Hand-over note: visit to a builder of handling cells for steel foundries and wagon works

They sell standard cells from a catalogue. Fitters now move railway coupler yokes with a hoist, which is slow and hurts backs. They want a heavy six-axis robot arm, complete with stand and gripper, 1,000 a year.

What it must do
- Carry 225 kg at the tool flange, gripper included.
- Reach 2.7 m from the swivel axis to the middle of the wrist, and serve stations all round it.
- Make a half turn at full reach with the full load within 3 s.
- Return to a taught point within ±0.3 mm.
- Pick up a yoke of 95 kg, 890 mm long, 222 wide and 304 high, by its flat upper strap, 160 wide and 34 thick. The skin is rough, and the strap's height varies by 20 mm in all.
- Drop neither arm nor casting if the power fails, at any speed.

What it must fit
- Tool face to ISO 9409-1-125-6-M10, since customers change grippers.
- Stand, floor fixings and plugs within 1.2 m by 1.2 m of concrete floor.
- The arm without stand and gripper under 1,200 kg, for the hall cranes.
- Three-phase 400 V, 5 kW on average over a cycle. There is no compressed air at the station.
- The control cabinet, with drives and safety circuit, is theirs. Its leads end in three heavy-duty plugs, size 24 B, behind the robot's foot.

Duty
Three shifts, in dust and scale. After a weekend switched off, the arm must know its position without a reference run. A broken-down arm is exchanged on its stand, and the taught points should still hold.

The designer's answer:

**What 225 kg at full stretch does to the joints**

The flange lies 250 mm beyond the wrist centre, so the load hangs 2.95 m from the swivel axis. On its own it gives the elbow 225 × 9.81 × 1.51 = 3.3 kN m and the shoulder 225 × 9.81 × 2.63 = 5.8 kN m. With the links' weights I estimate 4.9 and 11.8 kN m.

About the swivel the load has 225 × 2.95² = 1,960 kg m², and the links bring that to about 3,700. A half turn in 3 s at 100°/s needs 83°/s², or 1.45 × 3,700 = 5.4 kN m.

**Two links that fold**

The shoulder stands 325 mm ahead of the swivel axis and 650 above the foot. The lower arm is 1,150 long, and the forearm runs 1,225 forward on a line 300 above the elbow. At the shoulder's forward limit of 76° the reach is 325 + 1,150 sin 76° + √(300² + 1,225²) = 2,702 mm.

The elbow's motor and reducer sit at the elbow. They weigh 85 kg and cost the shoulder 85 × 9.81 × 1.12 = 0.93 kN m. A parallel rod driven from the turret would save that, but it comes near its dead points at both ends of the elbow's 176°. I keep the swing.

**Holding up the shoulder**

Without help the shoulder motor would have to hold 11,800 / (231 × 0.85) = 60 N m without pause; the chosen one gives 29. A counterweight half a metre behind the axis would need 6,800 / (9.81 × 0.5) = 1,390 kg, more than the whole arm may weigh.

A nitrogen balancer pulls on a 240 mm crank instead. With the arm upright, 155 bar on 1,473 mm² gives 22.8 kN, in line with the axis, so it turns nothing. At 76° it pulls 28.4 kN on a lever of 239 mm, which is 6.8 kN m. The drive is left with 5.0. The worst pose is another one: with the arm leaning back 30° and the forearm level, the weights still pull forward with 4.9 − 6.9 × sin 30° / sin 76° = 1.3 kN m, and the balancer adds about 4.0 the same way. That makes 5.3.

**Reducers with little play**

0.3 mm at 2.7 m is about 0.4 arc minutes. A planetary gearbox with 3 arc minutes of play would let the wrist wander 2.4 mm. All six joints therefore get two-stage cycloidal reducers, whose main bearings also carry the next link.

| Joint | Needed, N m | Rated / peak, N m | Speed |
|---|---|---|---|
| Swivel | 5,400 for the ramp | 4,400 / 11,000 | 100°/s |
| Shoulder | 5,300 held | 5,500 / 13,750 | 90°/s |
| Elbow | 4,900 held | 5,500 / 13,750 | 97°/s |
| Roll, bend | about 950 with the yoke | 1,372 / 3,300 | 120°/s |
| Flange | 280 with the yoke 0.3 m off centre | 735 / 1,900 | 190°/s |

The first three share one 29 N m motor, the wrist axes one of 12 N m. Each has a brake and an absolute encoder with battery back-up.

The brakes of shoulder and elbow grip with 44 N m, that of the swivel with only 30. In an emergency stop with the load raised high, 44 there would tilt the shoulder bearings with about 12.1 kN m, against a rating of 11. With 30 it is about 12.1 × 30 / 44 = 8.3, at the price of a longer stop.

**Wrist motors above the elbow**

Three wrist motors weigh 28.5 kg. Placed at the wrist they would add 28.5 × 9.81 × 1.2 = 335 N m to the elbow, over half of its 600 N m reserve. They sit above the elbow, at the forearm's rear end, and drive three shafts, one inside the other: a tube 60 across, one of 34 and a 17 mm bar.

The roll and bend shafts are driven by spur pairs of 40 and 68 teeth, the inner one by a coupling. The roll wheel's teeth run at 14.4 m/s at full speed, so the spur flanks of the wrist drives are ground after hardening.

**Iron castings and an aluminium forearm**

Base, turret, lower arm, elbow housing and wrist housings are sand castings in ductile iron. Welded boxes would need many seams round the reducer seats and inner rooms, which cores form in one pour. At 1,000 a year patterns and core boxes stay in steady use. Most upright walls get 1.5 to 3° of draft, and most machined faces 4 mm of stock.

The forearm is cast in aluminium A356, since its weight loads both elbow and shoulder. The payload bends its tube with only about 11 MPa, so stiffness counts there more than strength. The wrist lies further out still, but its housings pass each other with 4 mm and have little room for the thicker walls that aluminium would need.

**Gripping a rough casting without air**

Vacuum and air jaws are out. Electric jaws on the strap's 34 mm edges would need 95 × 9.81 / (2 × 0.2) = 2.3 kN for the weight alone, a lock against power failure, and slides that live in scale. A plain electromagnet lets go when the power does.

I take an electro-permanent magnet of 10 kN, which needs current only to switch. At full swivel speed the yoke pulls sideways with 95 × 1.745² × 2.95 = 850 N. Braking at 240°/s², the swivel's limit, adds 95 × 4.19 × 2.95 = 1,170 N at right angles, so 1,450 N together. With a friction of 0.2, (10,000 − 930) × 0.2 = 1,800 N would hold it on clean steel; rough skin takes some of that. Even clean, it is barely a quarter more than the push, so before release the gripper needs a catch that closes under the strap and stays shut without current.

The magnet hangs on four rods in bronze bushes and can yield 25 mm against springs. The bushes are 90 long, because a push on the outer row of poles would jam short ones.

**A stand wider than the foot**

Floor anchors at the foot's own bolts would be 540 mm apart. A welded stand, 170 high, spreads them to at least 820 and so lowers their pull. The anchor plates are 25 thick; at an estimated peak pull of 25 kN, 41 mm from the wall, they see 45 MPa.

The foot is held by eight M20. A round dowel locates it and a diamond pin only clocks it, so an exchanged arm goes back to the same place.

**Six leads through a turning joint**

The leads may twist 360° per metre, so the ±183° between the swivel's stops needs 508 mm. A straight run of that length on the axis would strike the balancer. The leads are gripped or guided under the hollow swivel, rise through a 78 mm tube and go on in wide arcs to clamps on two bent stands. The shortest free length is about 527 mm, or 347° per metre.

**Building it and looking after it**

The stand is welded, then faced and drilled. Base, swivel reducer, turret and leads are joined while the base is open below. The lower arm follows, then the balancer, which is pinned empty and charged afterwards. The trunk's stand goes on after that, since the arm comes in over its place.

Roll reducer, inner shafts and wrist barrel are built on the bench and slide into the forearm as one unit. Every grease room has at least one port that is reached from outside. The battery comes out on its own cover, and the new one is plugged into a spare header first.

Motors, reducers, balancer, bearings, bevel gears, magnet and connectors are bought.

**Check against the note**

- 225 kg at the flange: by the estimated weights the elbow has 11 % in hand and the shoulder 9 % at full stretch, but only about 3 % with the arm leaning back; to be tested there. Balancer gas 15 K warmer than when charged would use that up, so its charge has to be worked out for the hall's heat.
- Reach 2.7 m: met, 2,702 mm. All round: met, ±180°.
- Half turn in 3 s: about 2.4 s by estimate, or 2.8 s up to an end of the range, where the arm is slowed more gently; to be tested.
- ±0.3 mm, and taught points after an exchange: to be tested.
- Yoke: with the gripper about 147 kg, which leaves 78 of the 225 for the catch. Height varying by 20 mm: met, 25 mm of float.
- Power failure: the brakes of shoulder and elbow each hold 44 × 231 = 10.2 kN m, against 5.3 and 4.9, and those of the wrist at least 20 × 101 = 2.0, against about 0.95 with the yoke. For the casting it is not met until the gripper has its catch. Stopping from full speed and the magnet's grip on rough skin are to be tested.
- Tool face: met, six M10 on a 125 mm circle with an 80 mm pilot. Plugs: met, three 24 B sockets behind the foot. No air: met, drives and magnet are electric.
- Floor space: about 943 by 1,040 mm with the sockets; met if the customer's plugs stand out behind them by less than 250 mm.
- Arm under 1,200 kg: about 1,050 by estimate; to be weighed.
- 5 kW on average: to be tested with the cabinet. The shoulder alone can take 5,000 × 1.57 = 7.9 kW for moments.
- Position after a weekend off: met by encoders and battery; 72 h at 0.3 mA take 22 mAh, and a single 3.6 V AA cell holds about 2,000.
- Three shifts in dust and scale: the grease rooms are sealed; service life is to be tested. The gripper's guide rods run in open bushes and still need wipers.

Weak spots, all still open:
- With the load's centre 370 mm beyond the flange at full stretch, shoulder and elbow are up to 6 % over their rating, and with the arm leaning back the shoulder is about 11 % over. Such poses may be passed through, not held. The customer must say whether loads have to be held there; if so, both joints need larger motors and reducers.
- If the balancer lost its gas, 11.8 kN m would stand against that 10.2 kN m brake, so its pressure is a service check. Before release the shoulder also needs a stronger brake, which its reducer must bear: with the load 370 mm out, holding alone takes (11,800 + 820) / 231 = 55 N m.
- If the power fails at full swivel speed and full stretch, the arm runs on for up to about 58°; a brake of 44 N m would stop it in 40°. The drive can stop it in 30°, so near an end of the swivel's range the arm could strike the stop at about 66°/s. The cabinet must therefore slow it toward the ends by no more than 70°/s², which takes 71° and leaves the brake room; the customer has yet to agree to that.
- The 32 mm trunk cable bends to about 7 diameters at the end of the swivel and 4.3 with the arm fully back. Moving cables usually want about 7.5 or more, so it needs a longer loop at the shoulder and a wider bend above the swivel, or thinner leads in its place. Its maker must confirm the new bends.
- The tool cable relies on two heat-set coils at the wrist, without a conduit. If they chafe in a life test, it must get one.

The changes needed before release are not yet in the model: its gripper has no catch and no wipers, its shoulder still has its present brake, and its trunk cable still bends too tightly. For the catch, the hooks, their electric drive and its leads have to be worked out. For the brake it is the torque: 72 N m, say, would put 72 × 231 = 16.6 kN m on a reducer with a peak of 13.75, and would push the yoke harder in a stop.

design.py (build123d, millimetres) builds the pieces and their assembly, and ends with product, the parts list, where each made piece names the folder of its shop programs. Its other words: bodies: what moves as one, the first standing still; joins: how the copies of a body hold; joints: a tree, each at 0 in the pose drawn; stops: copies that meet at the end of a range; loops: pins that close a linkage; couples: gears, screws, belts and cables; followers: pushed along until they touch; springs: their two ends; cables: drawn only; order: each copy with the way it comes from, and how far; show: about six seconds of the product at work; stands: false if it is held, hung or bolted down; mounted: what a wall, door or bench holds; pushed: stays until it is moved on; yearly: how many are made in a year; spec: the ratings, loads, sizes and flows of such a product; drives: what moves each axis; tools: tool points with their payload. Part 1 of 5:

FILE: design.py
"""Six-axis handling robot, 225 kg, 2.7 m reach, on a plinth, with a floating magnet gripper that holds a coupler yoke."""

import math
from bisect import bisect
from collections import defaultdict, namedtuple
from functools import cache
from itertools import accumulate

from build123d import *


# ---------------------------------------------------------------- Axes
# Each link has its own frame: X forward, Y to the robot's left, Z up, the origin on its axis.
SHOULDER_X, SHOULDER_Z = 325, 650
LOWER_ARM = 1150
FOREARM_Z, FOREARM = 300, 1225
FLANGE_X = 250
POSE = {"swivel": -56, "shoulder": 6, "elbow": 29, "roll": 2, "bend": 55, "flange": 57}
LIMITS = {"swivel": (-180, 180), "shoulder": (-60, 76), "elbow": (-90, 86), "roll": (-360, 360), "bend": (-125, 125), "flange": (-360, 360)}

# ---------------------------------------------------------------- Shop sizes
STOCK = 4  # on cast faces that are machined
DRAFT = 1.5
LEAD = 1  # lead-in chamfer of seats
RING_LEAD, RING_LEAD_ANGLE, RING_LEAD_R = 5, 18, 4  # ISO 3601-2: length, angle and rounding of the lead-in for an O-ring
PLATE_CORNER, DECK_EDGE = 1, 1.5  # the corners of sawn plates are rounded, the flame-cut edges of the deck chamfered
DEBURRED = 0.3  # the break of a brushed or filed edge
PILOT_PLAY, SPIGOT_PLAY = 0.04, 0.1  # off the diameter of a small pilot and of a large spigot
PITCH = {3: 0.5, 4: 0.7, 5: 0.8, 6: 1, 8: 1.25, 10: 1.5, 12: 1.75, 16: 2, 18: 1, 20: 2.5}
TAP_DRILL = {3: 2.5, 4: 3.3, 5: 4.2, 6: 5, 8: 6.8, 10: 8.5, 12: 10.2, 16: 14, 18: 17, 20: 17.5}
CLEARANCE = {3: 3.4, 4: 4.5, 5: 5.5, 6: 6.6, 8: 9, 10: 11, 12: 13.5, 16: 17.5, 20: 22}
CAP_HEAD = {3: (5.5, 2.5), 4: (7, 3), 5: (8.5, 4), 6: (10, 5), 8: (13, 6), 10: (16, 8), 12: (18, 10), 16: (24, 14), 20: (30, 17)}  # ISO 4762: head, key
TAPER_PLUG = {10: (1, 8), 20: (1.5, 10)}  # DIN 906: pitch and length; the grease ports are tapped for these
WASHER = {10: (10.5, 20, 2), 12: (13, 24, 2.5)}  # ISO 7089: bore, diameter, thickness
CIRCLIP = {12: (11.5, 1, 1.1), 17: (16.2, 1, 1.1), 30: (28.6, 1.5, 1.6), 40: (37.5, 1.75, 1.85), 45: (42.5, 1.75, 1.85), 50: (47, 2, 2.15)}  # DIN 471: groove diameter, thickness, groove width
SNAP_RING, SNAP_RIM = {32: (32.8, 1.2, 1.3), 35: (36, 1.5, 1.6), 68: (69.2, 1.5, 1.6)}, 2.3  # type SB, for bores: the same three sizes
ZERO_HOLE, ZERO_DEEP = 6, 10  # for the two pins of the setting gauge
EYE_BOLT = (16, 28)  # thread and depth for eye bolts to DIN 580, 700 kg each, which are taken out after the lift
Key = namedtuple("Key", "wide high long sunk")  # DIN 6885 A
SMALL_KEY, STUB_KEY = Key(5, 5, 22, 3), Key(8, 7, 25, 4)  # part 1, on solid shafts
TUBE_KEY, WIDE_KEY = Key(8, 5, 28, 3.1), Key(14, 6, 28, 4)  # part 3, the low form, on tubes; no flank bears over 90 MPa at peak torque

# ---------------------------------------------------------------- Bought drives
Motor = namedtuple("Motor", "square flange pilot pilot_long circle screw shaft shaft_long key stator brake long plug kg")
MAIN_MOTOR = Motor(180, 18, 114.3, 3, 200, 12, 35, 79, Key(10, 8, 56, 5), 145, 205, 238, 40, 24)
WRIST_MOTOR = Motor(130, 12, 110, 6, 145, 8, 24, 55, Key(8, 7, 28, 4), 120, 165, 198, 23, 9.5)
MOTOR_COLLAR, ENCODER_D, ENCODER_PLUG = 8, 86, 17
MOTOR_SEAL = {m: (m.shaft + 6, m.shaft + 18, 5) for m in (MAIN_MOTOR, WRIST_MOTOR)}  # bore, diameter, width: in the pilot of each motor whose shaft stands in a grease room
DRY_MOTORS = ("shoulder", "elbow")  # behind a drained lip seal on their input gears

# Two-stage cycloidal reducers. The output face is z = 0; the case flange lies from -flange_at down.
Reducer = namedtuple("Reducer", "long body flange flange_at flange_thick case_circle case_count case_screw carrier out_circle out_screw through sun cranks posts kg")
SWIVEL_GEAR = Reducer(125, 420, 480, 50, 30, 450, 24, 12, 380, 330, 16, True, 128, 236, 330, 105)
ARM_GEAR = Reducer(130, 294, 336, 65, 30, 316, 24, 12, 250, 180, 16, False, 55, 124, 180, 61)
ROLL_GEAR = Reducer(95, 170, 204, 55, 25, 188, 16, 8, 140, 120, 10, True, 62, 96, 120, 13)
BEND_GEAR = Reducer(85, 186, 218, 55, 20, 202, 12, 8, 156, 134, 10, True, 34, 84, 134, 15)
FLANGE_GEAR = Reducer(66, 158, 189, 31, 18, 174, 12, 8, 132, 98, 8, False, 22, 56, 98, 9)
CARRIER_PILOT = 4  # depth to which a link takes a carrier
ROLL_OUTPUT_D, ROLL_OUTPUT_THICK = 172, 18
ARM_RATIO, SWIVEL_RATIO, ROLL_RATIO, BEND_RATIO, FLANGE_RATIO = 231, 37, 81, 81, 101

MODULE, BACKLASH = 2.5, 0.15
SWIVEL_MODULE, SWIVEL_PINION, SWIVEL_WHEEL = 3, 18, 90
WRIST_PINION, WRIST_WHEEL, WHEEL_FACE = 40, 68, 20
GEAR_CENTRES = MODULE * (WRIST_PINION + WRIST_WHEEL) / 2
TRAIN_MODULE, TRAIN_TEETH, IDLER_TEETH, TRAIN_FACE, TRAIN_HUB = 2, 27, 32, 16, 24
IDLER_X = TRAIN_MODULE * (TRAIN_TEETH + IDLER_TEETH) // 2
TRAIN_X = 2 * IDLER_X
Mitre = namedtuple("Mitre", "module teeth face bore hub front back key")  # front and back: from the apex
QUILL_MITRE, BEND_MITRE, FLANGE_MITRE = Mitre(3, 30, 15, 45, 64, 38, 86, WIDE_KEY), Mitre(3, 30, 15, 30, 50, 36, 64, STUB_KEY), Mitre(2.5, 20, 10, 17, 30, 19, 43, SMALL_KEY)
BEARINGS = {6010: (50, 80, 16), 6911: (55, 80, 13), 6909: (45, 68, 12), 6806: (30, 42, 7), 6203: (17, 40, 12), 6003: (17, 35, 10), 6803: (17, 26, 5), 6201: (12, 32, 10)}
# Each bearing has one tight ring and one that slides. The inner ring is the tight one, but for the idler's and the left cheek's.
JOURNAL = {bore: bore + 0.01 for bore, _, _ in BEARINGS.values()} | {12: 11.99, 55: 54.98}  # k6; g6
RING_SEAT = {number: d + 0.01 for number, (_, d, _) in BEARINGS.items()} | {6201: 31.99, 6911: 79.98}  # H7; M7
SEAL_BORE, ROLL_SEAL_BORE, SEAL_D, SEAL_WIDE, SEAL_LEAD = 55, 58, 72, 8, 4  # DIN 3760
CHEEK_SEAL_BORE, CHEEK_SEAL_D = 60, 85  # DIN 3760
COUPLING_D, COUPLING_HUB, COUPLING_GAP, SPIDER_THICK, SPIDER_BORE = 55, 20, 18, 14, 27  # plug-in jaw coupling, size 24
# A pack of leaves lies on each side of every mitre gear. Leaves go from one pack to the other, by the mounting distances
# that are measured before the wrist is closed, and move the gear up to half the pack's thickness either way.
# The hubs of the two gears on the long shafts pass through the snap rings behind them.
SHIM, SHIM_D = 2, {17: 22, 30: 34, 45: 52}
END_FLOAT = 0.5  # beside the sliding ring of each long shaft's free bearings, for length tolerance and heat

# ---------------------------------------------------------------- Plinth and base
PLINTH_X, PLINTH_Y, PLINTH_HIGH, PLINTH_SHIFT = 750, 860, 170, 45
PLINTH_TOP, PLINTH_WALL, PLINTH_INSET = 30, 12, 6
ANCHOR_WIDE, ANCHOR_LONG, ANCHOR_THICK, ANCHOR_OUT, ANCHOR_SHIFT = 220, 150, 25, 90, 140
ANCHOR_SPOTS = [(-70, 20), (70, 20)]  # 41 from the wall: the peak uplift of 25 kN bends a plate with 45 MPa
WALL_HIGH = PLINTH_HIGH - PLINTH_TOP - ANCHOR_THICK
SIDE_WALL_LONG, CROSS_WALL_LONG = PLINTH_Y - 2 * PLINTH_INSET, PLINTH_X - 2 * (PLINTH_INSET + PLINTH_WALL)
FOOT, FOOT_THICK, FOOT_BOLTS = 610, 35, (270, 190)
FOOT_DOWELS, FOOT_DOWEL = [(225, 225), (-225, -225)], (16, 40)
DIAMOND_LAND, DIAMOND_PRESS = 3, 0.02  # the first dowel locates the base; the second is a diamond pin, which only clocks it
BASE_R, BASE_SHOULDER, BASE_TOP = 272, 196, 215
BASE_ROOM_R, BASE_ROOM_TOP = 256, 172  # the wall thickens toward the foot, which feeds it
# The swivel's stop: a pin under the turret drags a slider to the end of its guide, 3 degrees past each end of the range
STOP_R, STOP_D, STOP_TRAVEL, STOP_GUIDE, STOP_SCREWS = 298, 40, 56, (240, 70, 30), (208, 40)
SLIDER_FOOT, SLIDER_HIGH, STOP_PIN_LONG, PIN_DEEP = (56, 10), 57, 42, 45
PLUG_BOX_X, PLUG_BOX_DEEP, PLUG_BOX_WIDE, PLUG_BOX_HIGH = -440, 105, 430, 240
PLUG_PLATE, PLUG_WINDOW, PLUG_PLATE_Z = (370, 200), (320, 156), 120
COVER_THICK, PANEL_THICK = 3, 6
GASKET, GASKET_SQUEEZED, SPACER_D = 5, 3.5, 10  # closed-cell foam on the cast face
PLUG_BOX_BACK = PLUG_BOX_X + PLUG_BOX_DEEP - 20
BASE_EARTH = (PLUG_BOX_BACK, 146, 62)
GRIP_PLATE_SIZE, GRIP_PLATE_SCREWS, GRIP_WINDOW, PILLAR_LONG = (316, 96), (298, 72), (120, 54), 70  # on pillars behind the sockets, it comes out with the panel
GRIP_SIZE, GRIP_SCREWS, GRIP_SPOT = (132, 84, 20), (112, 70), (18, 0)
STAR_BAR_SIZE, STAR_BAR_SCREWS, STAR_DROP, STAR_STUD = (472, 100), 448, 25, 10  # on two pillars across the base, it holds the cable star under the cable tube
# The cable star grips the trunk on the swivel's axis, and the other leads slide in it, on a circle round the trunk
STAR_R, STAR_PLAY, STAR_TURNS = 27, 1, {"swivel power": -55, "swivel encoder": -20, "signal": 15, "shoulder encoder": 55, "shoulder power": 90}
SOCKET_SIZE, SOCKET_CUT, SOCKET_SCREWS = (43, 140), (35, 108), (32, 130)  # size 24 B heavy-duty housing
SOCKET_SPOTS = [(62 * k, 0) for k in range(3)]  # power for axes 3 to 6 and the tool, power for axes 1 and 2, signals
BOARD_SIZE, BOARD_SCREWS, BOARD_THICK, BOARD_SPOT, STANDOFF = (90, 60), (80, 50), 1.6, (-96, 0), 16
BOARD_PLUGS = {"bus": (0, 18), "swivel": (0, 6), "shoulder": (0, -6), "arm": (0, -18), "battery": (22, -16), "spare": (22, 16)}
BATTERY_WINDOW, BATTERY_LID, BATTERY_LID_SCREWS = (72, 120), (116, 152), (94, 110)  # before the board
BATTERY_SHIFT, BATTERY_SCREWS = -13, 98  # on its cover
EAR = 20  # from a box to its fixing screws

# ---------------------------------------------------------------- Turret
TURRET_Z = BASE_TOP + SWIVEL_GEAR.flange_at + SWIVEL_GEAR.flange_thick
DECK_Z, DECK_TOP, DOME_TOP, SWIVEL_MOTOR_Z = 332, 358, 372, 425
SWIVEL_MOTOR_TURN, GEAR_ROOM_D, GEAR_ROOM_TOP = 244, 286, 345  # the motor stands to the right of the balancer
CHEEK = [(-205, DECK_Z + 4, 56), (518, DECK_Z + 4, 70), (518, 880, 193), (30, 794, 420), (-205, 655, 150)]
CHEEK_ROOM = [(-183, DECK_TOP + 4, 36), (494, DECK_TOP + 4, 50), (494, 650, 40), (200, 802, 40), (36, 773, 400), (-183, 643, 130)]
CHEEK_IN, CHEEK_BACK, CHEEK_OUT, CHEEK_WALL, CHEEK_EDGE, CHEEK_TOP = 36, 96, 245, 16, 44, 839
SCOOP_SPOT, SCOOP_R, SCOOP_FLOOR, LEAD_HOLE, LEAD_HOLE_D = (205, 522), 80, 176, (170, 492), 44
CROWN_X, CROWN_R = 70, 1400
CHEEK_RING_D, CHEEK_RING_OUT = 364, 78
SHOULDER_FACE = -55  # the reducer's output face, along Y
MOTOR_BEHIND = 155  # from an arm reducer's output face to its motor's flange
SEAL_SHOULDER = 16  # from that flange to the shoulder that the input seal stops on
NOSE_X, NOSE_Z, NOSE_R, NOSE_END, NOSE_BORE = 468, 402, 74, -122, 100
SIDE_RIB, SIDE_RIB_IN, SIDE_RIB_OUT = [(0, DECK_Z + 2), (440, DECK_Z + 2), (440, 415), (0, 415)], -104, -132
# The balancer pulls in the plane of the shoulder reducer's bearings, between a stay on the turret and a crank on the lower arm's hub
BALANCER_X, BALANCER_Y, CRANK_R, EYE_D, EYE_WIDE = -365, 8, 240, 100, 36
PIN_D, PIN_SHANK, PIN_BOSS_R, PIN_BOSS_LONG, PIN_HEAD, PIN_SCREWS = 40, 48, 48, 50, (78, 8), 64
STAY_IN, STAY_THICK, STAY_WEB, STAY_WEB_X = BALANCER_Y - EYE_WIDE / 2 - 3, 46, 34, -226  # its neck bears 90 MPa at most; the web passes the swivel motor
PIN_FACE = STAY_IN - PIN_BOSS_LONG
STAY = [(-262, DECK_Z + 2, 40), (-56, DECK_Z + 2), (-56, 462, 24), (BALANCER_X + 30, 566, 12), (BALANCER_X + 30, SHOULDER_Z), (BALANCER_X - 44, SHOULDER_Z), (BALANCER_X - 44, 510, 80)]
SWIVEL_CLAMP, SHOULDER_CLAMP, CLAMP_TURNS = (84, -120, SWIVEL_MOTOR_Z), (52, 52, 408), (208, -58)
Stand = namedtuple("Stand", "wide heel legs turn")  # a bent strip: from its end to the middle of its pad; length and slope of each leg; its heading on the pad
TRUNK_STAND, LEAD_STAND = Stand(100, 17, ((48, 0), (116, 60), (54, 25)), 90), Stand(40, 52, ((145, 0), (275, 90)), 180)
STAND_HEAD, STAND_BEND, STAND_CORNER = (36, 100), 8, 5
TURRET_EYES = [(345, 115, CHEEK_TOP), (-222, 60, 385), (185, -122, 420)]  # round the centre of gravity of base, reducer and turret
# The transport brackets are bolted to a pad on each side; with the lower arm 35 degrees back and the elbow folded, the robot's centre of gravity lies between them
TRANSPORT_PAD, TRANSPORT_SCREWS, LEFT_PAD_SPOT, RIGHT_PAD_Y = (100, 68), (64, 36), (208, 246, 376), -240
CABLE_TUBE_D, CABLE_TUBE_BORE, CABLE_TUBE_SCREWS = 90, 78, 146
DOG_SIZE, DOG_SPOT = (110, 40, 30), (-262, 180, 348)  # for a zone switch, an option that is not fitted

# ---------------------------------------------------------------- Lower arm
# Sections: Z, X from and to, Y from and to, fullness.
ARM_ROWS = [(50, -156, 156, -112, 10, 5), (130, -148, 150, -121, 18, 6), (210, -140, 144, -144, 28, 7), (300, -133, 138, -162, 54, 7), (400, -128, 133, -170, 66, 7),
            (560, -120, 126, -173, 54, 7), (700, -112, 120, -173, 24, 7), (840, -106, 114, -173, -8, 7), (960, -110, 114, -172, -42, 6), (1100, -132, 132, -166, -56, 5)]
ARM_PARTING, ARM_WALL = -80, 11
HUB_R, HUB_IN, HUB_OUT, HEAD_R, HEAD_IN, HEAD_OUT = 182, 32, -125, 162, -46, -178
ELBOW_FACE = -91
WEB, WELL_D, HUB_COVER_D, HUB_COVER_SCREWS = 30, 208, 244, 227
HUB_PLUG_D, HUB_PLUG_LONG, HUB_PLUG_NECK = 76, 66, 24  # shuts the reducer's output side and brings its grease outlet out through the cover
HATCH_SPOTS, HATCH_SIZE, HATCH_SCREWS, HATCH_THICK = [(14, 400), (14, 760)], (124, 160), (96, 130), 8
HATCH_TONGUE, TONGUE_CLAMP = 140, 210  # the lower hatch reaches up the arm with its clamp, which leaves the harness a long loop at the shoulder
CLAMP_SCREWS, CLAMP_WIDE, CLAMP_HIGH, CLAMP_RISE, TRUNK_AT, SIGNAL_AT = 84, 32, 44, 30, 16, -20
LEAD_CLAMP_HIGH, POWER_AT, ENCODER_AT = 26, -6, -22
SQUEEZE = 0.5  # a closed clamp or clip is this much smaller than its lead
TRUNK_D, SIGNAL_D, MAIN_LEAD, WRIST_LEAD, ENCODER_LEAD, TOOL_LEAD = 32, 12, 16, 12, 7, 10
CLAMP_SPOTS = [(side * CLAMP_SCREWS / 2, 0) for side in (-1, 1)]
BUMPER_SPOT, BUMPER_D, BUMPER_HIGH = (182, ARM_PARTING, 125), 40, 20  # meets the turret's nose
REAR_BUMPER_SPOT = (-CRANK_R, STAY_IN - PIN_BOSS_LONG / 2, -62)  # under the crank, it meets an anvil on the turret's deck
CRANK = [(-150, REAR_BUMPER_SPOT[2]), (-CRANK_R - PIN_BOSS_R, REAR_BUMPER_SPOT[2], 24), (-CRANK_R - PIN_BOSS_R, 34, PIN_BOSS_R), (-140, 92)]
OVERRUN = 2  # degrees from the end of a range to its buffer
LUG_R, LUG_TURN, LUG_SIZE = 197, -32, (52, 46, 102)  # on the elbow housing, between two buffers on the arm's head
ARM_RIBS, ARM_RIB_X = [(615, 12), (700, 24)], 136  # across the front: Z, half width
ARM_BOSSES, ARM_BOSS_Y = [(-42, 255), (42, 255)], 54
OVAL_SPOT, OVAL_SIZE, OVAL_LEAN = (-28, 7, 772), (72, 150), 13

# ---------------------------------------------------------------- Elbow housing and forearm
APRON_ROWS = [(-150, -30, 90, 0, 80, 3.5), (-118, -70, 165, 0, 134, 3.8), (-70, -90, 212, 0, 160, 4), (0, -90, 246, 0, 176, 3.8), (100, -60, 294, 0, 186, 3.6),
              (200, 0, 338, 0, 188, 3.4), (300, 60, 344, 0, 172, 3), (370, 120, 340, 0, 128, 2.8), (416, 185, 326, 0, 62, 2.5)]
APRON_WALL, RING_R, BAY_X, BAY_Z = 12, 176, 128, -112
BAY_LIP = [(-80, 78), (-47, 103, 60), (55, 136, 40), (80, 155)]  # under the motor the apron ends on a land of 4, since a feather edge would not fill
BAY_BEAD = (24, 5)  # along the edge of the motor's bay: width, height
GEARBOX_X, GEARBOX_FLOOR, GEARBOX_FRONT, GEARBOX_R, LOBE_R, GEARBOX_RIM = 187, 257, 271, 113, 76, 18
GEARBOX_WEB_Z, GEARBOX_WEB_TOP = 182, FOREARM_Z - GEARBOX_R + GEARBOX_RIM  # the web passes under the motor plate, then runs into the gearbox's wall
GEARBOX_WEB = [(-150, -60), (-92, -GEARBOX_WEB_Z, 50), (GEARBOX_X + 6, -GEARBOX_WEB_Z), (GEARBOX_X + 6, -GEARBOX_WEB_TOP), (GEARBOX_FLOOR - 5, -GEARBOX_WEB_TOP), (GEARBOX_FLOOR - 5, -GEARBOX_WEB_Z), (240, -60)]
THROAT_D, THROAT_Z = 24, 176  # rounds the notch between the web and the gearbox
MOTOR_PLATE_X, TOWER_X = 167, 85
ROOT_X, ROOT_R, ROOT_THICK, ROOT_PILOT, ROOT_SCREWS = 350, 135, 25, 190, 242
TOP_PAD_X, TOP_PAD_Z, TOP_PAD_SIZE = 302, 455, (72, 140)
TUBE_R, SWELL_R, FOREARM_END = 76, 103, 880
ROLL_X = FOREARM_END + ROLL_GEAR.flange_at + ROLL_GEAR.flange_thick
# The three shafts, along the forearm: rear end, the two ends of the free span, front end
ROLL_TUBE, BEND_TUBE, FLANGE_SHAFT = (217, 273, 838, 915), (177, 224, 918, 964), (146, 182, 959, 1211)
ROLL_TUBE_STOCK, BEND_TUBE_STOCK, SHAFT_STOCK, CROSS_STOCK = (60, 37), (34, 20), 17, 22
QUILL_ENDS, QUILL_STOCK, QUILL_BORE, QUILL_SEAT = (920, 1193), (50, 30), 33, 33.05  # pressed on the bend shaft, it carries the quill mitre gear
BEND_WHEEL_X, BEND_HUB_X, ROLL_WHEEL_X = 193, 185, 223

# ---------------------------------------------------------------- Wrist
NECK_X = ROLL_X - FOREARM
NECK_FLANGE_R, NECK_FLANGE_THICK = 86, 26
NECK_ROWS = [(NECK_X + 10, -67, 67, -67, 67, 2), (-232, -65, 65, -62, 62, 2.1), (-200, -63, 63, -58, 58, 2.3), (-100, -62, 60, -58, 58, 2.6), (-20, -58, 56, -58, 58, 3)]
BARREL_R, BARREL_LEFT, BEND_FACE, BARREL_RIM_R = 79, 64, -75, 88
SEAL_BOSS_D, SEAL_BOSS_Y = 98, 76  # reaches into the left cheek
SLEEVE_PILOT, SLEEVE_BORE, SLEEVE_FLANGE, SLEEVE_SCREWS = 100, 60, 16, 88
FORK_R, FORK_IN, FORK_OUT, FORK_LEFT, CAP_HIGH, CAP_SCREWS = 125, -100, -168, 68, 15, 235
FORK_ROWS = [(12, -166, 40, -122, 122, 12), (60, -166, 70, -120, 120, 10), (100, -165, 95, -116, 116, 6.5), (130, -158, 100, -111, 111, 4.2), (152, -138, 102, -106, 106, 2.9), (172, -100, 100, -100, 100, 2)]
RIDGE = [(188, -160), (83, -10), (83, 10), (188, 160)]  # the slopes that clear the neck at full bend
HAND_R, HAND_X = 108, 164
TOOL_FLANGE_THICK = 16
HAND_FACE = FLANGE_X - TOOL_FLANGE_THICK - FLANGE_GEAR.flange_at - FLANGE_GEAR.flange_thick
CASE_FROM, CASE_TO, CASE_WIDE, CASE_FLOOR, CASE_TOP, CASE_RIM, LID_TOP = -68, 160, 144, 90, 108, 11, 129
CASE_SCREWS = [(x, side * z) for x, z in ((117, 42), (135, 42)) for side in (-1, 1)]
CASE_RECESS = SEAL_BOSS_Y + 2
COLLAR_ROOM_D = CHEEK_SEAL_BORE + 1  # round the second cartridge; the land outside it takes the liquid gasket
# The barrel's bearing centres the left cheek, and the second cartridge clocks it within 0.02. Its H7 bore in the fork is
# drawn out by this much each way along the line between the two, where the flange mitre gear's shims make up for it
CHEEK_PLAY = 0.1
LID_SCREWS = [(x, side * 66) for x in (-20, 50, 120) for side in (-1, 1)] + [(CASE_FROM + 6, 0), (CASE_TO - 6, 0)]
TOOL_FLANGE_D, TOOL_CIRCLE, TOOL_PILOT, DOWEL = 160, 125, 80, 10  # ISO 9409-1-125-6-M10

# ---------------------------------------------------------------- Gripper and its load
TOP_PLATE, FLOAT_PLATE, FLOAT_Z, FLOAT_TRAVEL = (330, 230, 20), (480, 240, 30), -166, 25
ROD_SPACING, ROD_D, ROD_BODY, BUSH_D, BUSH_COLLAR = (280, 174), 20, 24, 28, 8
BUSH_LONG, BUSH_SLEEVE = 90, 25  # inside the spring; a push on the outer pole row loses half to friction
SPRING_D, SPRING_WIRE, SPRING_FREE, SPRING_COILS = 32, 3, 165, 18
ROD_FOOT, ROD_SUNK, ROD_PLAY, ROD_SCREW_SUNK = 32, 7, 0.2, 15  # the screw's 45 kN press the foot on the aluminium with 74 MPa
SPRING_LONG = -FLOAT_Z - TOP_PLATE[2] - BUSH_COLLAR
MAGNET, POLE_PROUD, MAGNET_SCREWS = (356, 96, 150), 6, (200, 50)
GUARD_THICK, GUARD_HOLE, GUARD_PITCH, GUARD_SCREWS, END_SCREWS = 1.5, 10, 22, (336, 124), (70, 100)
SENSOR_SPOT, TOOL_BOX_SPOT = (210, -45), (-20, 0)
YOKE_TAIL, YOKE_HEAD, YOKE_HIGH, STRAP_WIDE, STRAP_THICK, YOKE_WIDE = -595, 296, 304, 160, 34, 222

# ---------------------------------------------------------------- Materials and finishes
IRON, CAST_ALUMINIUM, ALUMINIUM = "ductile iron", "aluminium A356", "aluminium 6061-T6"
STEEL, SHEET_STEEL, SHAFT_STEEL, ALLOY_STEEL, GEAR_STEEL = "mild steel S235", "steel DC01", "steel C45", "alloy steel 42CrMo4", "case-hardening steel 16MnCr5"
BLUE, BLACK, ORANGE, RUSTY, BRIGHT, RUBBER = "#1a44b8 paint", "#1b1b24 paint", "#f08a1c paint", "#8d8188 paint", "steel", "black rubber"


# ================================================================ Drawing aids
WAYS = {"+X": (1, 0, 0), "-X": (-1, 0, 0), "+Y": (0, 1, 0), "-Y": (0, -1, 0), "+Z": (0, 0, 1), "-Z": (0, 0, -1)}
ON_FLOOR = (Align.CENTER, Align.CENTER, Align.MIN)
UPRIGHT = Plane((0, 0, 0), x_dir=(0, 0, 1), z_dir=(0, 1, 0))
CENTRE = [(0, 0)]


def facing(way, x=0, y=0, z=0):
    """The work plane through a point that looks that way."""
    return Plane((x, y, z), x_dir=(0, 1, 0) if "X" in way else (1, 0, 0), z_dir=WAYS[way])


def polar(r, degrees):
    return (r * math.cos(math.radians(degrees)), r * math.sin(math.radians(degrees)))


def radial(at, r, degrees, z):
    """The work plane that looks outward from a round about a plane's normal."""
    return Plane(at.from_local_coords((*polar(r, degrees), z)), x_dir=at.z_dir, z_dir=at.from_local_coords(polar(1, degrees)) - at.origin)


def circle_of(d, count, start=None):
    start = 180 / count if start is None else start
    return [polar(d / 2, start + 360 * k / count) for k in range(count)]


def corners_of(x, y, centre=(0, 0)):
    return [(centre[0] + a * x / 2, centre[1] + b * y / 2) for a, b in ((1, 1), (-1, 1), (-1, -1), (1, -1))]


def carrier_spots(d, angles=(-27, -9, 9, 27)):
    """Screws in three groups, on the posts between a reducer's crankshafts."""
    return [polar(d / 2, post + a) for post in (60, 180, 300) for a in angles]


def case_spots(gear):
    """Screws of a reducer's case; the roll reducer's stand in four groups, where a straight driver passes the wrist barrel."""
    if gear is ROLL_GEAR:
        return [polar(gear.case_circle / 2, side + a) for side in (0, 90, 180, 270) for a in (-21, -7, 7, 21)]
    return circle_of(gear.case_circle, gear.case_count)


def ear_spots(box):
    return [(side * (box[0] / 2 + EAR), 0) for side in (-1, 1)]


def outline(corners):
    """A polygon; a third number rounds that corner."""
    clockwise = sum(a[0] * b[1] - a[1] * b[0] for a, b in zip(corners, [*corners[1:], corners[0]])) < 0
    with BuildSketch() as sketch:
        Polygon(*[c[:2] for c in (corners[::-1] if clockwise else corners)], align=None)
        for x, y, radius in (c for c in corners if len(c) > 2):
            fillet(sketch.vertices().sort_by_distance((x, y, 0))[0], radius)
    return sketch.sketch


def oblong(x, y, radius, centre=(0, 0)):
    return outline([(*c, radius) if radius else c for c in corners_of(x, y, centre)])


def turned(profile, at=Plane.XY):
    """A profile of (radius, z) revolved about the plane's normal."""
    section = Plane.XZ * outline(profile)
    with BuildPart() as part:
        revolve(section, Axis.Z)
    return part.part.moved(at.location)


def disc(d, z0, z1, at=Plane.XY, bore=0):
    return turned([(bore / 2, z0), (d / 2, z0), (d / 2, z1), (bore / 2, z1)], at)


def block(sketch, high, at=Plane.XY, draft=0, edge=0):
    """A sketch raised from a plane, with draft and a rounded top edge."""
    with BuildPart() as part:
        extrude(sketch, high, dir=(0, 0, 1), taper=draft)
        if edge:
            fillet(part.faces().sort_by(Axis.Z)[-1].edges(), edge)
    return part.part.moved(at.location)


def slab(x0, x1, y0, y1, z0, z1):
    return Solid.make_box(x1 - x0, y1 - y0, z1 - z0, Plane((x0, y0, z0)))


def cut(*shapes):
    add(list(shapes), mode=Mode.SUBTRACT)


def blend(part, shape, radius):
    """Adds a shape to a casting, with a fillet where the two meet."""
    add(shape)
    fillet(part.edges(Select.NEW), radius)


def spread(shape, spots, at=Plane.XY):
    return [shape.moved(at.location * Pos(*spot)) for spot in spots]


def cross_section(x, y0, y1, z0, z1, fullness, parting):
    """A superellipse across X whose halves lean in from the parting by twice the draft."""
    y, half, edges = (y0 + y1) / 2, (y1 - y0) / 2, []
    for high in (z1 - parting, z0 - parting):
        if abs(high) < 1e-6:
            edges.append(Edge.make_line((x, y1, parting), (x, y0, parting)))
            continue
        lean = math.tan(math.radians(2 * DRAFT)) * abs(high)
        turns = [k * math.pi / 400 for k in range(401)]
        rise = [abs(math.sin(t)) ** (2 / fullness) if 0 < k < 400 else 0 for k, t in enumerate(turns)]
        fine = [Vector(x, y + (half - lean * r) * math.copysign(abs(math.cos(t)) ** (2 / fullness), math.cos(t)), parting + high * r) for t, r in zip(turns, rise)]
        run = [0, *accumulate((b - a).length for a, b in zip(fine, fine[1:]))]
        spots = [(bisect(run, s := run[-1] * k / 12) - 1, s) for k in range(1, 12)]
        points = [fine[0], *(fine[i] + (fine[i + 1] - fine[i]) * ((s - run[i]) / (run[i + 1] - run[i])) for i, s in spots), fine[-1]]
        ways = [Vector(0, -lean, way * high).normalized() * (run[-1] / 12) for way in (1, -1)]
        edges.append(Edge.make_spline(points, ways, parameters=list(range(13)), scale=False))
    return Wire(edges)


def evenly(rows, count):
    """Sections at even steps, on curves that pass through the given ones without overshooting."""
    steps = [math.hypot(b[0] - a[0], max(abs(v - u) for u, v in zip(a[1:5], b[1:5]))) for a, b in zip(rows, rows[1:])]
    rates = [[(v - u) / h for u, v in zip(a, b)] for a, b, h in zip(rows, rows[1:], steps)]
    slopes = [rates[0], *([2 * p * q / (p + q) if p * q > 0 else 0 for p, q in zip(a, b)] for a, b in zip(rates, rates[1:])), rates[-1]]
    for i in range(count):
        s, k = i * sum(steps) / (count - 1), 0
        while k < len(steps) - 1 and s > steps[k]:
            s, k = s - steps[k], k + 1
        t, h = s / steps[k], steps[k]
        yield [(1 + 2 * t) * (1 - t) ** 2 * a + t * (1 - t) ** 2 * h * p + t * t * (3 - 2 * t) * b + t * t * (t - 1) * h * q for a, b, p, q in zip(rows[k], rows[k + 1], slopes[k], slopes[k + 1])]


def sculpted(rows, parting=0, at=Plane.XY):
    return Solid.make_loft([at * cross_section(*row, parting) for row in evenly(rows, 2 * len(rows))])


def inside(rows, wall):
    return [(x, y0 + wall, y1 - wall, z0 + wall, z1 - wall, fullness) for x, y0, y1, z0, z1, fullness in rows]


# ================================================================ Machined features
# Each lies on a plane that looks out of the metal: the floor of a Flat, Seat or Slot, the mouth of Holes or a LeadIn.
Flat = namedtuple("Flat", "name at size")
Seat = namedtuple("Seat", "name at d high fit island", defaults=(2 * STOCK, False, 0))
Holes = namedtuple("Holes", "name at spots d deep thread thread_deep reamed countersink pitch", defaults=(0, 0, False, 0, 0))
Sinks = namedtuple("Sinks", "name at spots d high chamfered", defaults=(False,))
Slot = namedtuple("Slot", "name at long wide high")
LeadIn = namedtuple("LeadIn", "name at d")


def tapped(name, at, spots, size, thread_deep, deep=None, countersink=0):
    return Holes(name, at, spots, TAP_DRILL[size], deep or thread_deep + math.ceil(3 * PITCH[size]), size, thread_deep, countersink=countersink, pitch=PITCH[size])


def tapped_through(name, at, spots, size, wall):
    return tapped(name, at, spots, size, wall + math.ceil(2 * PITCH[size]), wall + math.ceil(4 * PITCH[size]) + 1)


def for_taper_plug(holes):
    """The same holes with the fine thread in which a taper plug or a grease nipple draws tight."""
    pitch, _ = TAPER_PLUG[holes.thread]
    return holes._replace(d=holes.thread - pitch, pitch=pitch)


def drilled(name, at, spots, size, wall):
    return Holes(name, at, spots, CLEARANCE[size], wall + STOCK + 1)


def zero_hole(axis, at):
    """One of a joint's two gauge holes; they lie in one plane with its axis when it stands at zero."""
    return Holes(f"{axis} zero hole", at, CENTRE, ZERO_HOLE, ZERO_DEEP, reamed=True)


def eye_thread(at):
    return tapped("eye bolt thread", at, CENTRE, *EYE_BOLT)


def pin_seat(x, z):
    """The bore of a balancer pin, and the face and threads for its head."""
    face = facing("-Y", x, PIN_FACE, z)
    return [Seat("pin bore", face.offset(-PIN_BOSS_LONG - 1), PIN_SHANK, PIN_BOSS_LONG + 1, True), Seat("pin boss", face, PIN_HEAD[0] + 12), tapped("pin screws", face, circle_of(PIN_SCREWS, 4), 6, 14)]


def machine(features):
    """Cuts the features from the part that is being built."""
    for f in features:
        if isinstance(f, Flat):
            cut(block(oblong(*f.size, 0), 2 * STOCK, f.at))
        elif isinstance(f, Sinks):
            r = f.d / 2
            mouth = [(r, f.high - LEAD), (r + LEAD, f.high)] if f.chamfered else [(r, f.high)]
            cut(*spread(turned([(0, 0), (r, 0), *mouth, (0, f.high)]), f.spots, f.at))
        elif isinstance(f, Slot):
            with BuildSketch(f.at) as slot:
                SlotOverall(f.long, f.wide)
            extrude(slot.sketch, f.high, mode=Mode.SUBTRACT)
        elif isinstance(f, LeadIn):
            r, end = f.d / 2, -RING_LEAD - RING_LEAD_R
            cut(turned([(0, end), (r, end), (r, -RING_LEAD, RING_LEAD_R), (r + (RING_LEAD + 1) * math.tan(math.radians(RING_LEAD_ANGLE)), 1), (0, 1)], f.at))
        elif isinstance(f, Holes):
            r, mouth = f.d / 2, (f.thread or f.d) / 2
            thread = [(r, -f.thread_deep), (mouth, -f.thread_deep)] if f.thread else []
            rim = [(mouth, mouth - f.countersink / 2), (f.countersink / 2 + 1, 1)] if f.countersink else [(mouth, 1)]
            cut(*spread(turned([(0, -f.deep - 0.6 * r), (r, -f.deep), *thread, *rim, (0, 1)]), f.spots, f.at))
        elif f.fit and f.island:
            r = f.island / 2
            cut(turned([(r, 0), (f.d / 2, 0), (f.d / 2, f.high + LEAD), (r - 2 * LEAD, f.high + LEAD), (r, f.high - LEAD)], f.at))
        elif f.fit:
            r = f.d / 2
            cut(turned([(0, 0), (r, 0), (r, f.high - LEAD), (r + 1.5 * LEAD, f.high + LEAD / 2), (0, f.high + LEAD / 2)], f.at))
        else:
            cut(disc(f.d, 0, f.high, f.at, f.island))


def motor_seat(name, at, motor, wall=None):
    """Pilot bore and four threads for a flange motor; with a wall, the threads go through it."""
    spots = circle_of(motor.circle, 4)
    threads = tapped_through(f"{name} screws", at, spots, motor.screw, wall) if wall else tapped(f"{name} screws", at, spots, motor.screw, 2 * motor.screw)
    return [Seat(f"{name} pilot", at.offset(-motor.pilot_long - 1), motor.pilot, motor.pilot_long + 1, True), threads]


def arm_drive_seats(x, face, z):
    """What the shoulder and the elbow share: seats of the reducer's case, the input seal and the motor."""
    g = ARM_GEAR
    out, back = facing("-Y", x, face, z), facing("+Y", x, face + MOTOR_BEHIND, z)
    flange, floor = g.flange_at + g.flange_thick, g.long + 5
    wall, pilot = MOTOR_BEHIND - floor, MAIN_MOTOR.pilot_long + 1
    return [Seat("reducer flange face", out.offset(-flange), g.flange + 3),
            Seat("reducer pilot", out.offset(-floor), g.body, floor - flange, True),
            tapped("reducer screws", out.offset(-flange), case_spots(g), g.case_screw, 24),
            Seat("motor face", back, 244, STOCK + 1),
            *motor_seat("motor", back, MAIN_MOTOR, wall),
            Seat("seal bore", back.offset(-SEAL_SHOULDER), SEAL_D, SEAL_SHOULDER - pilot, True),
            Slot("leak groove", Plane(back.from_local_coords((0, 76, -pilot)), back.y_dir, back.z_dir), 60, 14, pilot),  # drains the dry side of the seal
            for_taper_plug(tapped_through("grease ports", back, GREASE_SPOTS, 20, wall))]


def arm_drive_core(x, face, z):
    g = ARM_GEAR
    r, floor = g.body / 2 - STOCK, g.long + 7
    return turned([(0, -60), (r, -60), (r, -floor, 4), (33, -floor), (33, -MOTOR_BEHIND - 12), (0, -MOTOR_BEHIND - 12)], facing("-Y", x, face, z))


GREASE_SPOTS = [(106, 0), (-36, 102)]  # the inlet, and the drain below; the outlet is in the hub plug, beyond the reducer


# ================================================================ Castings: the outer form, the cores, then what is machined
# ---------------------------------------------------------------- Base
FOOT_SPOTS = corners_of(2 * FOOT_BOLTS[0], 2 * FOOT_BOLTS[1]) + corners_of(2 * FOOT_BOLTS[1], 2 * FOOT_BOLTS[0])
FOOT_SEAT = FOOT_THICK - 2
PLUG_FACE = facing("-X", PLUG_BOX_X, 0, PLUG_PLATE_Z)
PLUG_PLATE_SPOTS = [(x, y) for x in (-172, -57, 57, 172) for y in (-89, 89)]
STOP_PAD = facing("+Z", -STOP_R, 0, BASE_TOP).rotated((0, 0, 90))
BASE_CEILING = facing("-Z", z=BASE_ROOM_TOP).rotated((0, 0, 90))
STAR_BAR_SPOTS = [(side * STAR_BAR_SCREWS / 2, 0) for side in (-1, 1)]
STAR_SPOTS = {"trunk": (0, 0)} | {lead: polar(STAR_R, 90 - turn) for lead, turn in STAR_TURNS.items()}
BASE_FEATURES = [
    Flat("foot", facing("-Z", -68), (780, FOOT + 20)),
    Seat("reducer flange face", facing("+Z", z=BASE_TOP), 520),
    Seat("reducer pilot", facing("+Z", z=168), SWIVEL_GEAR.body, BASE_TOP - 168, True),
    tapped("reducer screws", facing("+Z", z=BASE_TOP), case_spots(SWIVEL_GEAR), 12, 24),
    Sinks("bolt seats", facing("+Z", z=FOOT_SEAT), FOOT_SPOTS, 42, 4),
    drilled("foot bolts", facing("+Z", z=FOOT_SEAT), FOOT_SPOTS, 20, FOOT_SEAT),
    tapped_through("levelling threads", facing("+Z", z=FOOT_THICK), corners_of(520, 520), 16, FOOT_THICK),
    Holes("dowel holes", facing("+Z", z=FOOT_THICK), FOOT_DOWELS, FOOT_DOWEL[0], FOOT_THICK + 2, reamed=True),
    Flat("stop pad", STOP_PAD, (STOP_GUIDE[0] + 10, STOP_GUIDE[1] + 6)),
    tapped_through("stop screws", STOP_PAD, corners_of(*STOP_SCREWS), 12, 27),
    zero_hole("swivel", radial(Plane.XY, BASE_R - 1, 90, 165)),
    tapped("plug plate screws", PLUG_FACE, PLUG_PLATE_SPOTS, 6, 13),
    tapped("star bar screws", BASE_CEILING, STAR_BAR_SPOTS, 6, 13),
    tapped("earth screw", facing("-X", *BASE_EARTH), [(0, 0)], 6, 11)]


@cache
def base_form():
    floor = facing("+Z", z=-STOCK)
    with BuildPart() as form:
        add(block(oblong(FOOT, FOOT, 45), FOOT_THICK + STOCK, floor, DRAFT, 6))
        add(turned([(0, 20), (BASE_R + 16, 20), (BASE_R + 16, FOOT_THICK - 2), (BASE_R + 3, FOOT_THICK + 5, 10), (BASE_R - 2, BASE_SHOULDER, 18), (247, BASE_SHOULDER + 4, 5), (245, BASE_TOP + STOCK), (0, BASE_TOP + STOCK)]))
        blend(form, block(oblong(90, 200, 16, (254, 0)), 208 + STOCK, floor, DRAFT, 10), 6)  # front block
        blend(form, block(oblong(180, 300, 16, (-280, 0)), 204 + STOCK, floor, DRAFT, 10), 6)  # cable tunnel
        blend(form, block(oblong(PLUG_BOX_DEEP + 8, PLUG_BOX_WIDE, 18, (PLUG_BOX_X + PLUG_BOX_DEEP / 2 - 4, 0)), PLUG_BOX_HIGH + STOCK, floor, DRAFT, 10), 10)
        add(block(oblong(STOP_GUIDE[0] + 4, STOP_GUIDE[1] + 2, 6), 20, STOP_PAD.offset(STOCK - 20), DRAFT))
        cut(slab(PLUG_BOX_X - 20, PLUG_BOX_X, -300, 300, -10, 300))
    return form.part


@cache
def base_cores():
    bore = SWIVEL_GEAR.body / 2 - STOCK
    with BuildPart() as core:
        add(turned([(0, -40), (BASE_ROOM_R, -40), (BASE_ROOM_R, BASE_ROOM_TOP, 20), (bore, BASE_ROOM_TOP), (bore, BASE_TOP + 40), (0, BASE_TOP + 40)]))
        add(block(oblong(268, 222, 20, (0, 77)), 166, facing("+X", PLUG_BOX_BACK - 1)))  # the tunnel is open below only where the plinth shuts it
        add(block(oblong(PLUG_BOX_WIDE - 40, 204, 20), PLUG_BOX_DEEP - 40, PLUG_FACE.offset(20 - PLUG_BOX_DEEP)))
        add(block(oblong(*PLUG_WINDOW, 20), 60, PLUG_FACE.offset(-30)))
    return [core.part]


@cache
def make_base():
    with BuildPart() as base:
        add(base_form())
        cut(*base_cores())
        machine(BASE_FEATURES)
    return base.part


# ---------------------------------------------------------------- Turret
SWIVEL_MOTOR_SPOT = polar(SWIVEL_MODULE * (SWIVEL_PINION + SWIVEL_WHEEL) / 2, SWIVEL_MOTOR_TURN)
SWIVEL_MOTOR_FACE = facing("+Z", *SWIVEL_MOTOR_SPOT, SWIVEL_MOTOR_Z)
SWIVEL_MESH = (TURRET_Z + 16, TURRET_Z + 38)
CLAMP_PADS = [Plane(spot, polar(1, turn), WAYS["+Z"]) for spot, turn in zip((SWIVEL_CLAMP, SHOULDER_CLAMP), CLAMP_TURNS)]  # their Y points away from the cable tube
TRANSPORT_FACES = {"left": facing("+Y", *LEFT_PAD_SPOT), "right": facing("-Y", SWIVEL_MOTOR_SPOT[0], RIGHT_PAD_Y, LEFT_PAD_SPOT[2])}
SWIVEL_PORTS = [(84, 56), (-96, 70)]  # vent and inlet; the drain is low in the reducer's case

STOP_BOSS = facing("-Z", STOP_R, 0, TURRET_Z - CARRIER_PILOT)
DOG_FACE = facing("+Z", *DOG_SPOT)
DOG_SCREWS = [(14, 0), (36, 0)]
TURRET_FEATURES = [
    Flat("datum pad", facing("+Z", SHOULDER_X - 30, (CHEEK_IN + CHEEK_OUT) / 2, CHEEK_TOP), (200, 230)),  # the turret stands on it to be milled
    Seat("underside", facing("-Z", z=TURRET_Z - CARRIER_PILOT), 450),
    Seat("carrier pilot", facing("-Z", z=TURRET_Z), SWIVEL_GEAR.carrier, CARRIER_PILOT, True),
    tapped("carrier screws", facing("-Z", z=TURRET_Z), carrier_spots(SWIVEL_GEAR.out_circle), 16, 29),
    Seat("stop boss", STOP_BOSS, 80),
    Seat("stop pin bore", STOP_BOSS.offset(-PIN_DEEP), STOP_D, PIN_DEEP, True),
    tapped_through("dog screws", DOG_FACE, DOG_SCREWS, 8, DOG_SPOT[2] - DECK_Z),
    zero_hole("swivel", radial(Plane.XY, 217, 90, 310)),
    zero_hole("shoulder", radial(facing("+Y", SHOULDER_X, 0, SHOULDER_Z), CHEEK_RING_D / 2, 0, 56)),
    Flat("swivel motor face", SWIVEL_MOTOR_FACE, (200, 183)),
    *motor_seat("swivel motor", SWIVEL_MOTOR_FACE, MAIN_MOTOR),
    Flat("clamp pad", facing("+Z", *SWIVEL_CLAMP), (120, 90)),
    *[tapped("clamp screws", pad, CLAMP_SPOTS, 6, 13) for pad in CLAMP_PADS],
    *[eye_thread(facing("+Z", *spot)) for spot in TURRET_EYES],
    *[Flat(f"{side} transport pad", at, (TRANSPORT_PAD[0] + 4, TRANSPORT_PAD[1] + 4)) for side, at in TRANSPORT_FACES.items()],
    *[tapped("transport screws", at, corners_of(*TRANSPORT_SCREWS), 16, 24) for at in TRANSPORT_FACES.values()],
    Seat("cable tube bore", facing("+Z", z=342), CABLE_TUBE_D, SWIVEL_MOTOR_Z - 340),
    LeadIn("O-ring lead-in", facing("-Z", z=GEAR_ROOM_TOP), CABLE_TUBE_D),
    for_taper_plug(tapped_through("swivel grease ports", facing("+Z", z=DOME_TOP), SWIVEL_PORTS, 10, 27)),
    Holes("drain holes", facing("+Z", z=DECK_TOP), corners_of(120, 80, (310, -40)), 8, DECK_TOP - DECK_Z + 1),
    *arm_drive_seats(SHOULDER_X, SHOULDER_FACE, SHOULDER_Z),
    Seat("nose face", facing("-Y", NOSE_X, NOSE_END, NOSE_Z), 2 * NOSE_R),
    Seat("nose bore", facing("-Y", NOSE_X, NOSE_END + 14, NOSE_Z), NOSE_BORE, 14, True),
    *pin_seat(BALANCER_X, SHOULDER_Z)]


def crown(less=0):
    return disc(2 * (CROWN_R - less), 200, 1000, facing("+Z", CROWN_X, CHEEK_OUT - CROWN_R))


def pin_pad(x, z):
    """The stock under a balancer pin's head."""
    r = PIN_HEAD[0] / 2
    return turned([(0, -1), (r + 4, -1), (r + 3, STOCK), (0, STOCK)], facing("-Y", x, PIN_FACE, z))


@cache
def turret_form():
    axis = facing("+Y", SHOULDER_X, 0, SHOULDER_Z)
    with BuildPart() as cheek:
        add(block(outline([(x, -z, r) for x, z, r in CHEEK]), CHEEK_OUT + 10 - CHEEK_IN, facing("+Y", y=CHEEK_IN), DRAFT))
        add(crown(), mode=Mode.INTERSECT)
        fillet(cheek.faces().sort_by(Axis.Y)[-1].edges(), CHEEK_EDGE)
        behind_ring = outline([(-300, DECK_TOP - 8), (160, DECK_TOP - 8), (160, SHOULDER_Z), (290, SHOULDER_Z), (290, 900), (-300, 900)])
        round_ring = outline([(280, 640), (446, 640), (446, 482, 10), (540, 440), (540, 900), (280, 900)])
        for plan, y in ((behind_ring, CHEEK_BACK), (round_ring, CHEEK_RING_OUT)):
            cut(block(plan, y, facing("-Y", y=y)) - disc(CHEEK_RING_D, -1, 200, axis))
    with BuildPart() as stay:  # carries the balancer
        add(block(outline(STAY), STAY_THICK, facing("-Y", y=STAY_IN), DRAFT, 6))
        cut(slab(STAY_WEB_X, 0, PIN_FACE, STAY_IN - STAY_WEB, SWIVEL_MOTOR_Z - 8, SHOULDER_Z))
        add(turned([(0, 0), (PIN_BOSS_R + 1, 0), (PIN_BOSS_R, PIN_BOSS_LONG, 3), (0, PIN_BOSS_LONG)], facing("-Y", BALANCER_X, STAY_IN, SHOULDER_Z)))
        add(pin_pad(BALANCER_X, SHOULDER_Z))
    with BuildPart() as rib:  # from the swivel motor's seat to the nose
        add(block(outline(SIDE_RIB), SIDE_RIB_IN - SIDE_RIB_OUT, facing("-Y", y=SIDE_RIB_IN), DRAFT, 8))
        cut(slab(NOSE_X - 2 * NOSE_R, 600, -200, NOSE_END + 3, 200, 600))
    x, y, z = REAR_BUMPER_SPOT
    low, high = (Vector(SHOULDER_X, SHOULDER_Z) + Vector(x + along, z - BUMPER_HIGH).rotate(Axis.Z, OVERRUN - LIMITS["shoulder"][0]) for along in (-54, 26))
    anvil = block(outline([(low.X, low.Y), (high.X, high.Y, 6), (high.X + 24, high.Y, 20), (high.X + 90, low.Y)]), BUMPER_D + 4, facing("-Y", y=y + BUMPER_D / 2 + 2))
    flare = turned([(0, 16), (NOSE_R - 3, 16), (NOSE_R + 4, CHEEK_RING_OUT - 4, 44), (NOSE_R + 60, CHEEK_RING_OUT + 2), (0, CHEEK_RING_OUT + 2)], facing("+Y", NOSE_X, 0, NOSE_Z))
    with BuildPart() as form:
        add(turned([(0, TURRET_Z - 2 * STOCK), (214, TURRET_Z - 2 * STOCK), (222, 346, 8), (164, 350), (156, DOME_TOP, 8), (0, DOME_TOP)]))
        add(block(oblong(712, 232, 14, (102, 2)), DECK_TOP - DECK_Z, facing("+Z", z=DECK_Z)))
        add(block(oblong(182, 182, 20), SWIVEL_MOTOR_Z + STOCK - DECK_Z, facing("+Z", *SWIVEL_MOTOR_SPOT, DECK_Z)))
        add(slab(SWIVEL_MOTOR_SPOT[0] - 90, STAY[1][0] - 8, SWIVEL_MOTOR_SPOT[1], STAY_IN - 8, DECK_Z + 4, SWIVEL_MOTOR_Z - 4))  # ties the stay to the motor's seat
        add([cheek.part, stay.part, rib.part, anvil])
        for pad, stock in zip(CLAMP_PADS, (STOCK, 0)):
            add(block(oblong(CLAMP_SCREWS + 22, CLAMP_WIDE + 2, 8), pad.origin.Z + stock - DECK_Z, pad.offset(DECK_Z - pad.origin.Z)))
        for x, y, z in TURRET_EYES[1:]:
            add(turned([(0, DECK_Z), (22, DECK_Z), (22, z, 3), (0, z)], facing("+Z", x, y)))
        for at in TRANSPORT_FACES.values():
            add(block(oblong(*TRANSPORT_PAD, 6), 40 + STOCK, at.offset(-40)))
        add(flare & slab(NOSE_X - 30, CHEEK[1][0] - 2, 0, 100, NOSE_Z + 10, 600))  # the nose flows into the cheek
        add(turned([(0, NOSE_END - STOCK), (NOSE_R - 4, NOSE_END - STOCK), (NOSE_R + 2, -58, 3), (NOSE_R - 6, -52, 3), (NOSE_R - 1, -46, 3), (NOSE_R, 0), (NOSE_R - 2, 70, 80), (40, 150), (0, 150)], facing("+Y", NOSE_X, 0, NOSE_Z)))
        add(turned([(0, -PIN_DEEP), (40, -PIN_DEEP), (37, STOCK), (0, STOCK)], STOP_BOSS))
        add(block(oblong(112, 44, 8, (58, 0)), DOG_SPOT[2] - DECK_Z, DOG_FACE.offset(DECK_Z - DOG_SPOT[2])))
    return form.part


@cache
def turret_cores():
    axis, floor = facing("+Y", SHOULDER_X, 0, SHOULDER_Z), SHOULDER_FACE + MOTOR_BEHIND + STOCK
    scoop = facing("+Y", SCOOP_SPOT[0], SCOOP_FLOOR, SCOOP_SPOT[1])
    with BuildPart() as cheek_room:
        add(block(outline(CHEEK_ROOM), 200, facing("-Y", y=CHEEK_BACK + 198)))
        add(crown(CHEEK_WALL), mode=Mode.INTERSECT)
        fillet(cheek_room.faces().sort_by(Axis.Y)[-1].edges(), CHEEK_EDGE - CHEEK_WALL)
        add(slab(150, 430, 62, 100, DOME_TOP + 6, 560))
        cut(disc(368, 0, 300, axis), disc(2 * (SCOOP_R + CHEEK_WALL), -CHEEK_WALL, 100, scoop))
        cut(block(oblong(TRANSPORT_PAD[0] + 2, TRANSPORT_PAD[1] + 2, 7), 50, TRANSPORT_FACES["left"].offset(-42)))
        cut(block(oblong(CLAMP_SCREWS + 22, CLAMP_WIDE + 2, 8), 60, CLAMP_PADS[1].offset(-60)))
    with BuildPart() as gear_room:
        add(turned([(0, 250), (GEAR_ROOM_D / 2, 250), (GEAR_ROOM_D / 2, GEAR_ROOM_TOP, 8), (CABLE_TUBE_D / 2 - STOCK, GEAR_ROOM_TOP), (CABLE_TUBE_D / 2 - STOCK, 440), (0, 440)]))
        add(disc(76, SWIVEL_MESH[0] - 5, 440, facing("+Z", *SWIVEL_MOTOR_SPOT)))
    with BuildPart() as motor_pocket:
        add(turned([(0, floor), (144, floor, 14), (162, CHEEK_OUT + 10), (0, CHEEK_OUT + 10)], axis))
        add(turned([(0, 0), (SCOOP_R - 8, 0, 20), (SCOOP_R + 4, 78), (0, 78)], scoop))
        add(disc(LEAD_HOLE_D, -30, 60, facing("+Y", LEAD_HOLE[0], SCOOP_FLOOR, LEAD_HOLE[1])))
    nose_room = turned([(0, NOSE_END - 40), (NOSE_BORE / 2 - STOCK, NOSE_END - 40), (NOSE_BORE / 2 - STOCK, 40, 30), (0, 40)], facing("+Y", NOSE_X, 0, NOSE_Z))
    pin_room = turned([(0, 30), (STOP_D / 2 - STOCK, 30), (STOP_D / 2 - STOCK, STOCK - PIN_DEEP, 4), (0, STOCK - PIN_DEEP)], STOP_BOSS)
    return [motor_pocket.part, cheek_room.part, gear_room.part, nose_room, pin_room, arm_drive_core(SHOULDER_X, SHOULDER_FACE, SHOULDER_Z)]


@cache
def make_turret():
    with BuildPart() as turret:
        add(turret_form())
        for core in turret_cores():
            cut(core)
        machine(TURRET_FEATURES)
    return turret.part


# ---------------------------------------------------------------- Lower arm
ARM_ENDS = {"hub": (0, SHOULDER_FACE, HUB_OUT), "head": (LOWER_ARM, ELBOW_FACE, HEAD_OUT)}  # height, carrier face, cover face
LUG_TOP = LUG_R + LUG_SIZE[1] / 2
# The head's two ears: the lug's frame where it meets the buffer, the seat's X in that frame, and the side
EARS = [(Pos(0, 0, LOWER_ARM) * Rot(0, LUG_TURN + limit + side * OVERRUN, 0), side * (LUG_SIZE[0] / 2 - 2 + BUMPER_HIGH), side) for limit, side in zip(LIMITS["elbow"], (-1, 1))]
BUMPER_FACES = [facing("+X", *BUMPER_SPOT), facing("-Z", *REAR_BUMPER_SPOT),
                *[Plane(frame * facing("-X" if side > 0 else "+X", x, ARM_PARTING, LUG_R).location) for frame, x, side in EARS]]
ARM_BOSS_FACES = [facing("+Y", x, ARM_BOSS_Y, z) for x, z in ARM_BOSSES]
ARM_FEATURES = [feature for name, (z, face, out) in ARM_ENDS.items() for feature in (
    Seat(f"{name} carrier pilot", facing("+Y", 0, face, z), ARM_GEAR.carrier, CARRIER_PILOT, True),
    Seat(f"{name} cover face", facing("-Y", 0, out, z), HUB_COVER_D + 4 if name == "hub" else 2 * HEAD_R),
    Seat(f"{name} screw well", facing("-Y", 0, face - WEB, z), WELL_D, face - WEB - out + 1),
    Seat(f"{name} plug seat", facing("-Y", 0, out + HUB_PLUG_LONG, z), HUB_PLUG_D, out + HUB_PLUG_LONG - face + WEB, True),
    drilled(f"{name} carrier screws", facing("+Y", 0, face, z), carrier_spots(ARM_GEAR.out_circle), 16, WEB),
    tapped(f"{name} cover screws", facing("-Y", 0, out, z), circle_of(HUB_COVER_SCREWS, 6), 6, 11))]
ARM_FEATURES += [feature for x, z in HATCH_SPOTS for feature in (
    Flat("hatch pad", facing("-Y", x, HEAD_OUT, z), (HATCH_SIZE[0] + 16, HATCH_SIZE[1] + 16)),
    tapped("hatch screws", facing("-Y", x, HEAD_OUT, z), corners_of(*HATCH_SCREWS), 6, 10))]
ARM_FEATURES += [
    *pin_seat(-CRANK_R, 0),
    eye_thread(radial(facing("+Y", z=LOWER_ARM), HEAD_R - 4, 270, -130)),
    *[tapped("bumper studs", at, CENTRE, 10, 18) for at in BUMPER_FACES],
    *[tapped("equipment threads", at, CENTRE, 8, 12) for at in ARM_BOSS_FACES],
    zero_hole("shoulder", radial(facing("+Y"), HUB_R - 1, 0, -30)),
    zero_hole("elbow", radial(facing("+Y", z=LOWER_ARM), HEAD_R, 180, -68))]


def arm_lug(corners, out=28):
    """A lug or rib, drawn in X and Z, that stands across the parting."""
    parting = facing("-Y", y=ARM_PARTING)
    outer, inner = (block(outline(corners), high, parting, DRAFT, 3) for high in (out, 28))
    return outer + inner.mirror(parting)
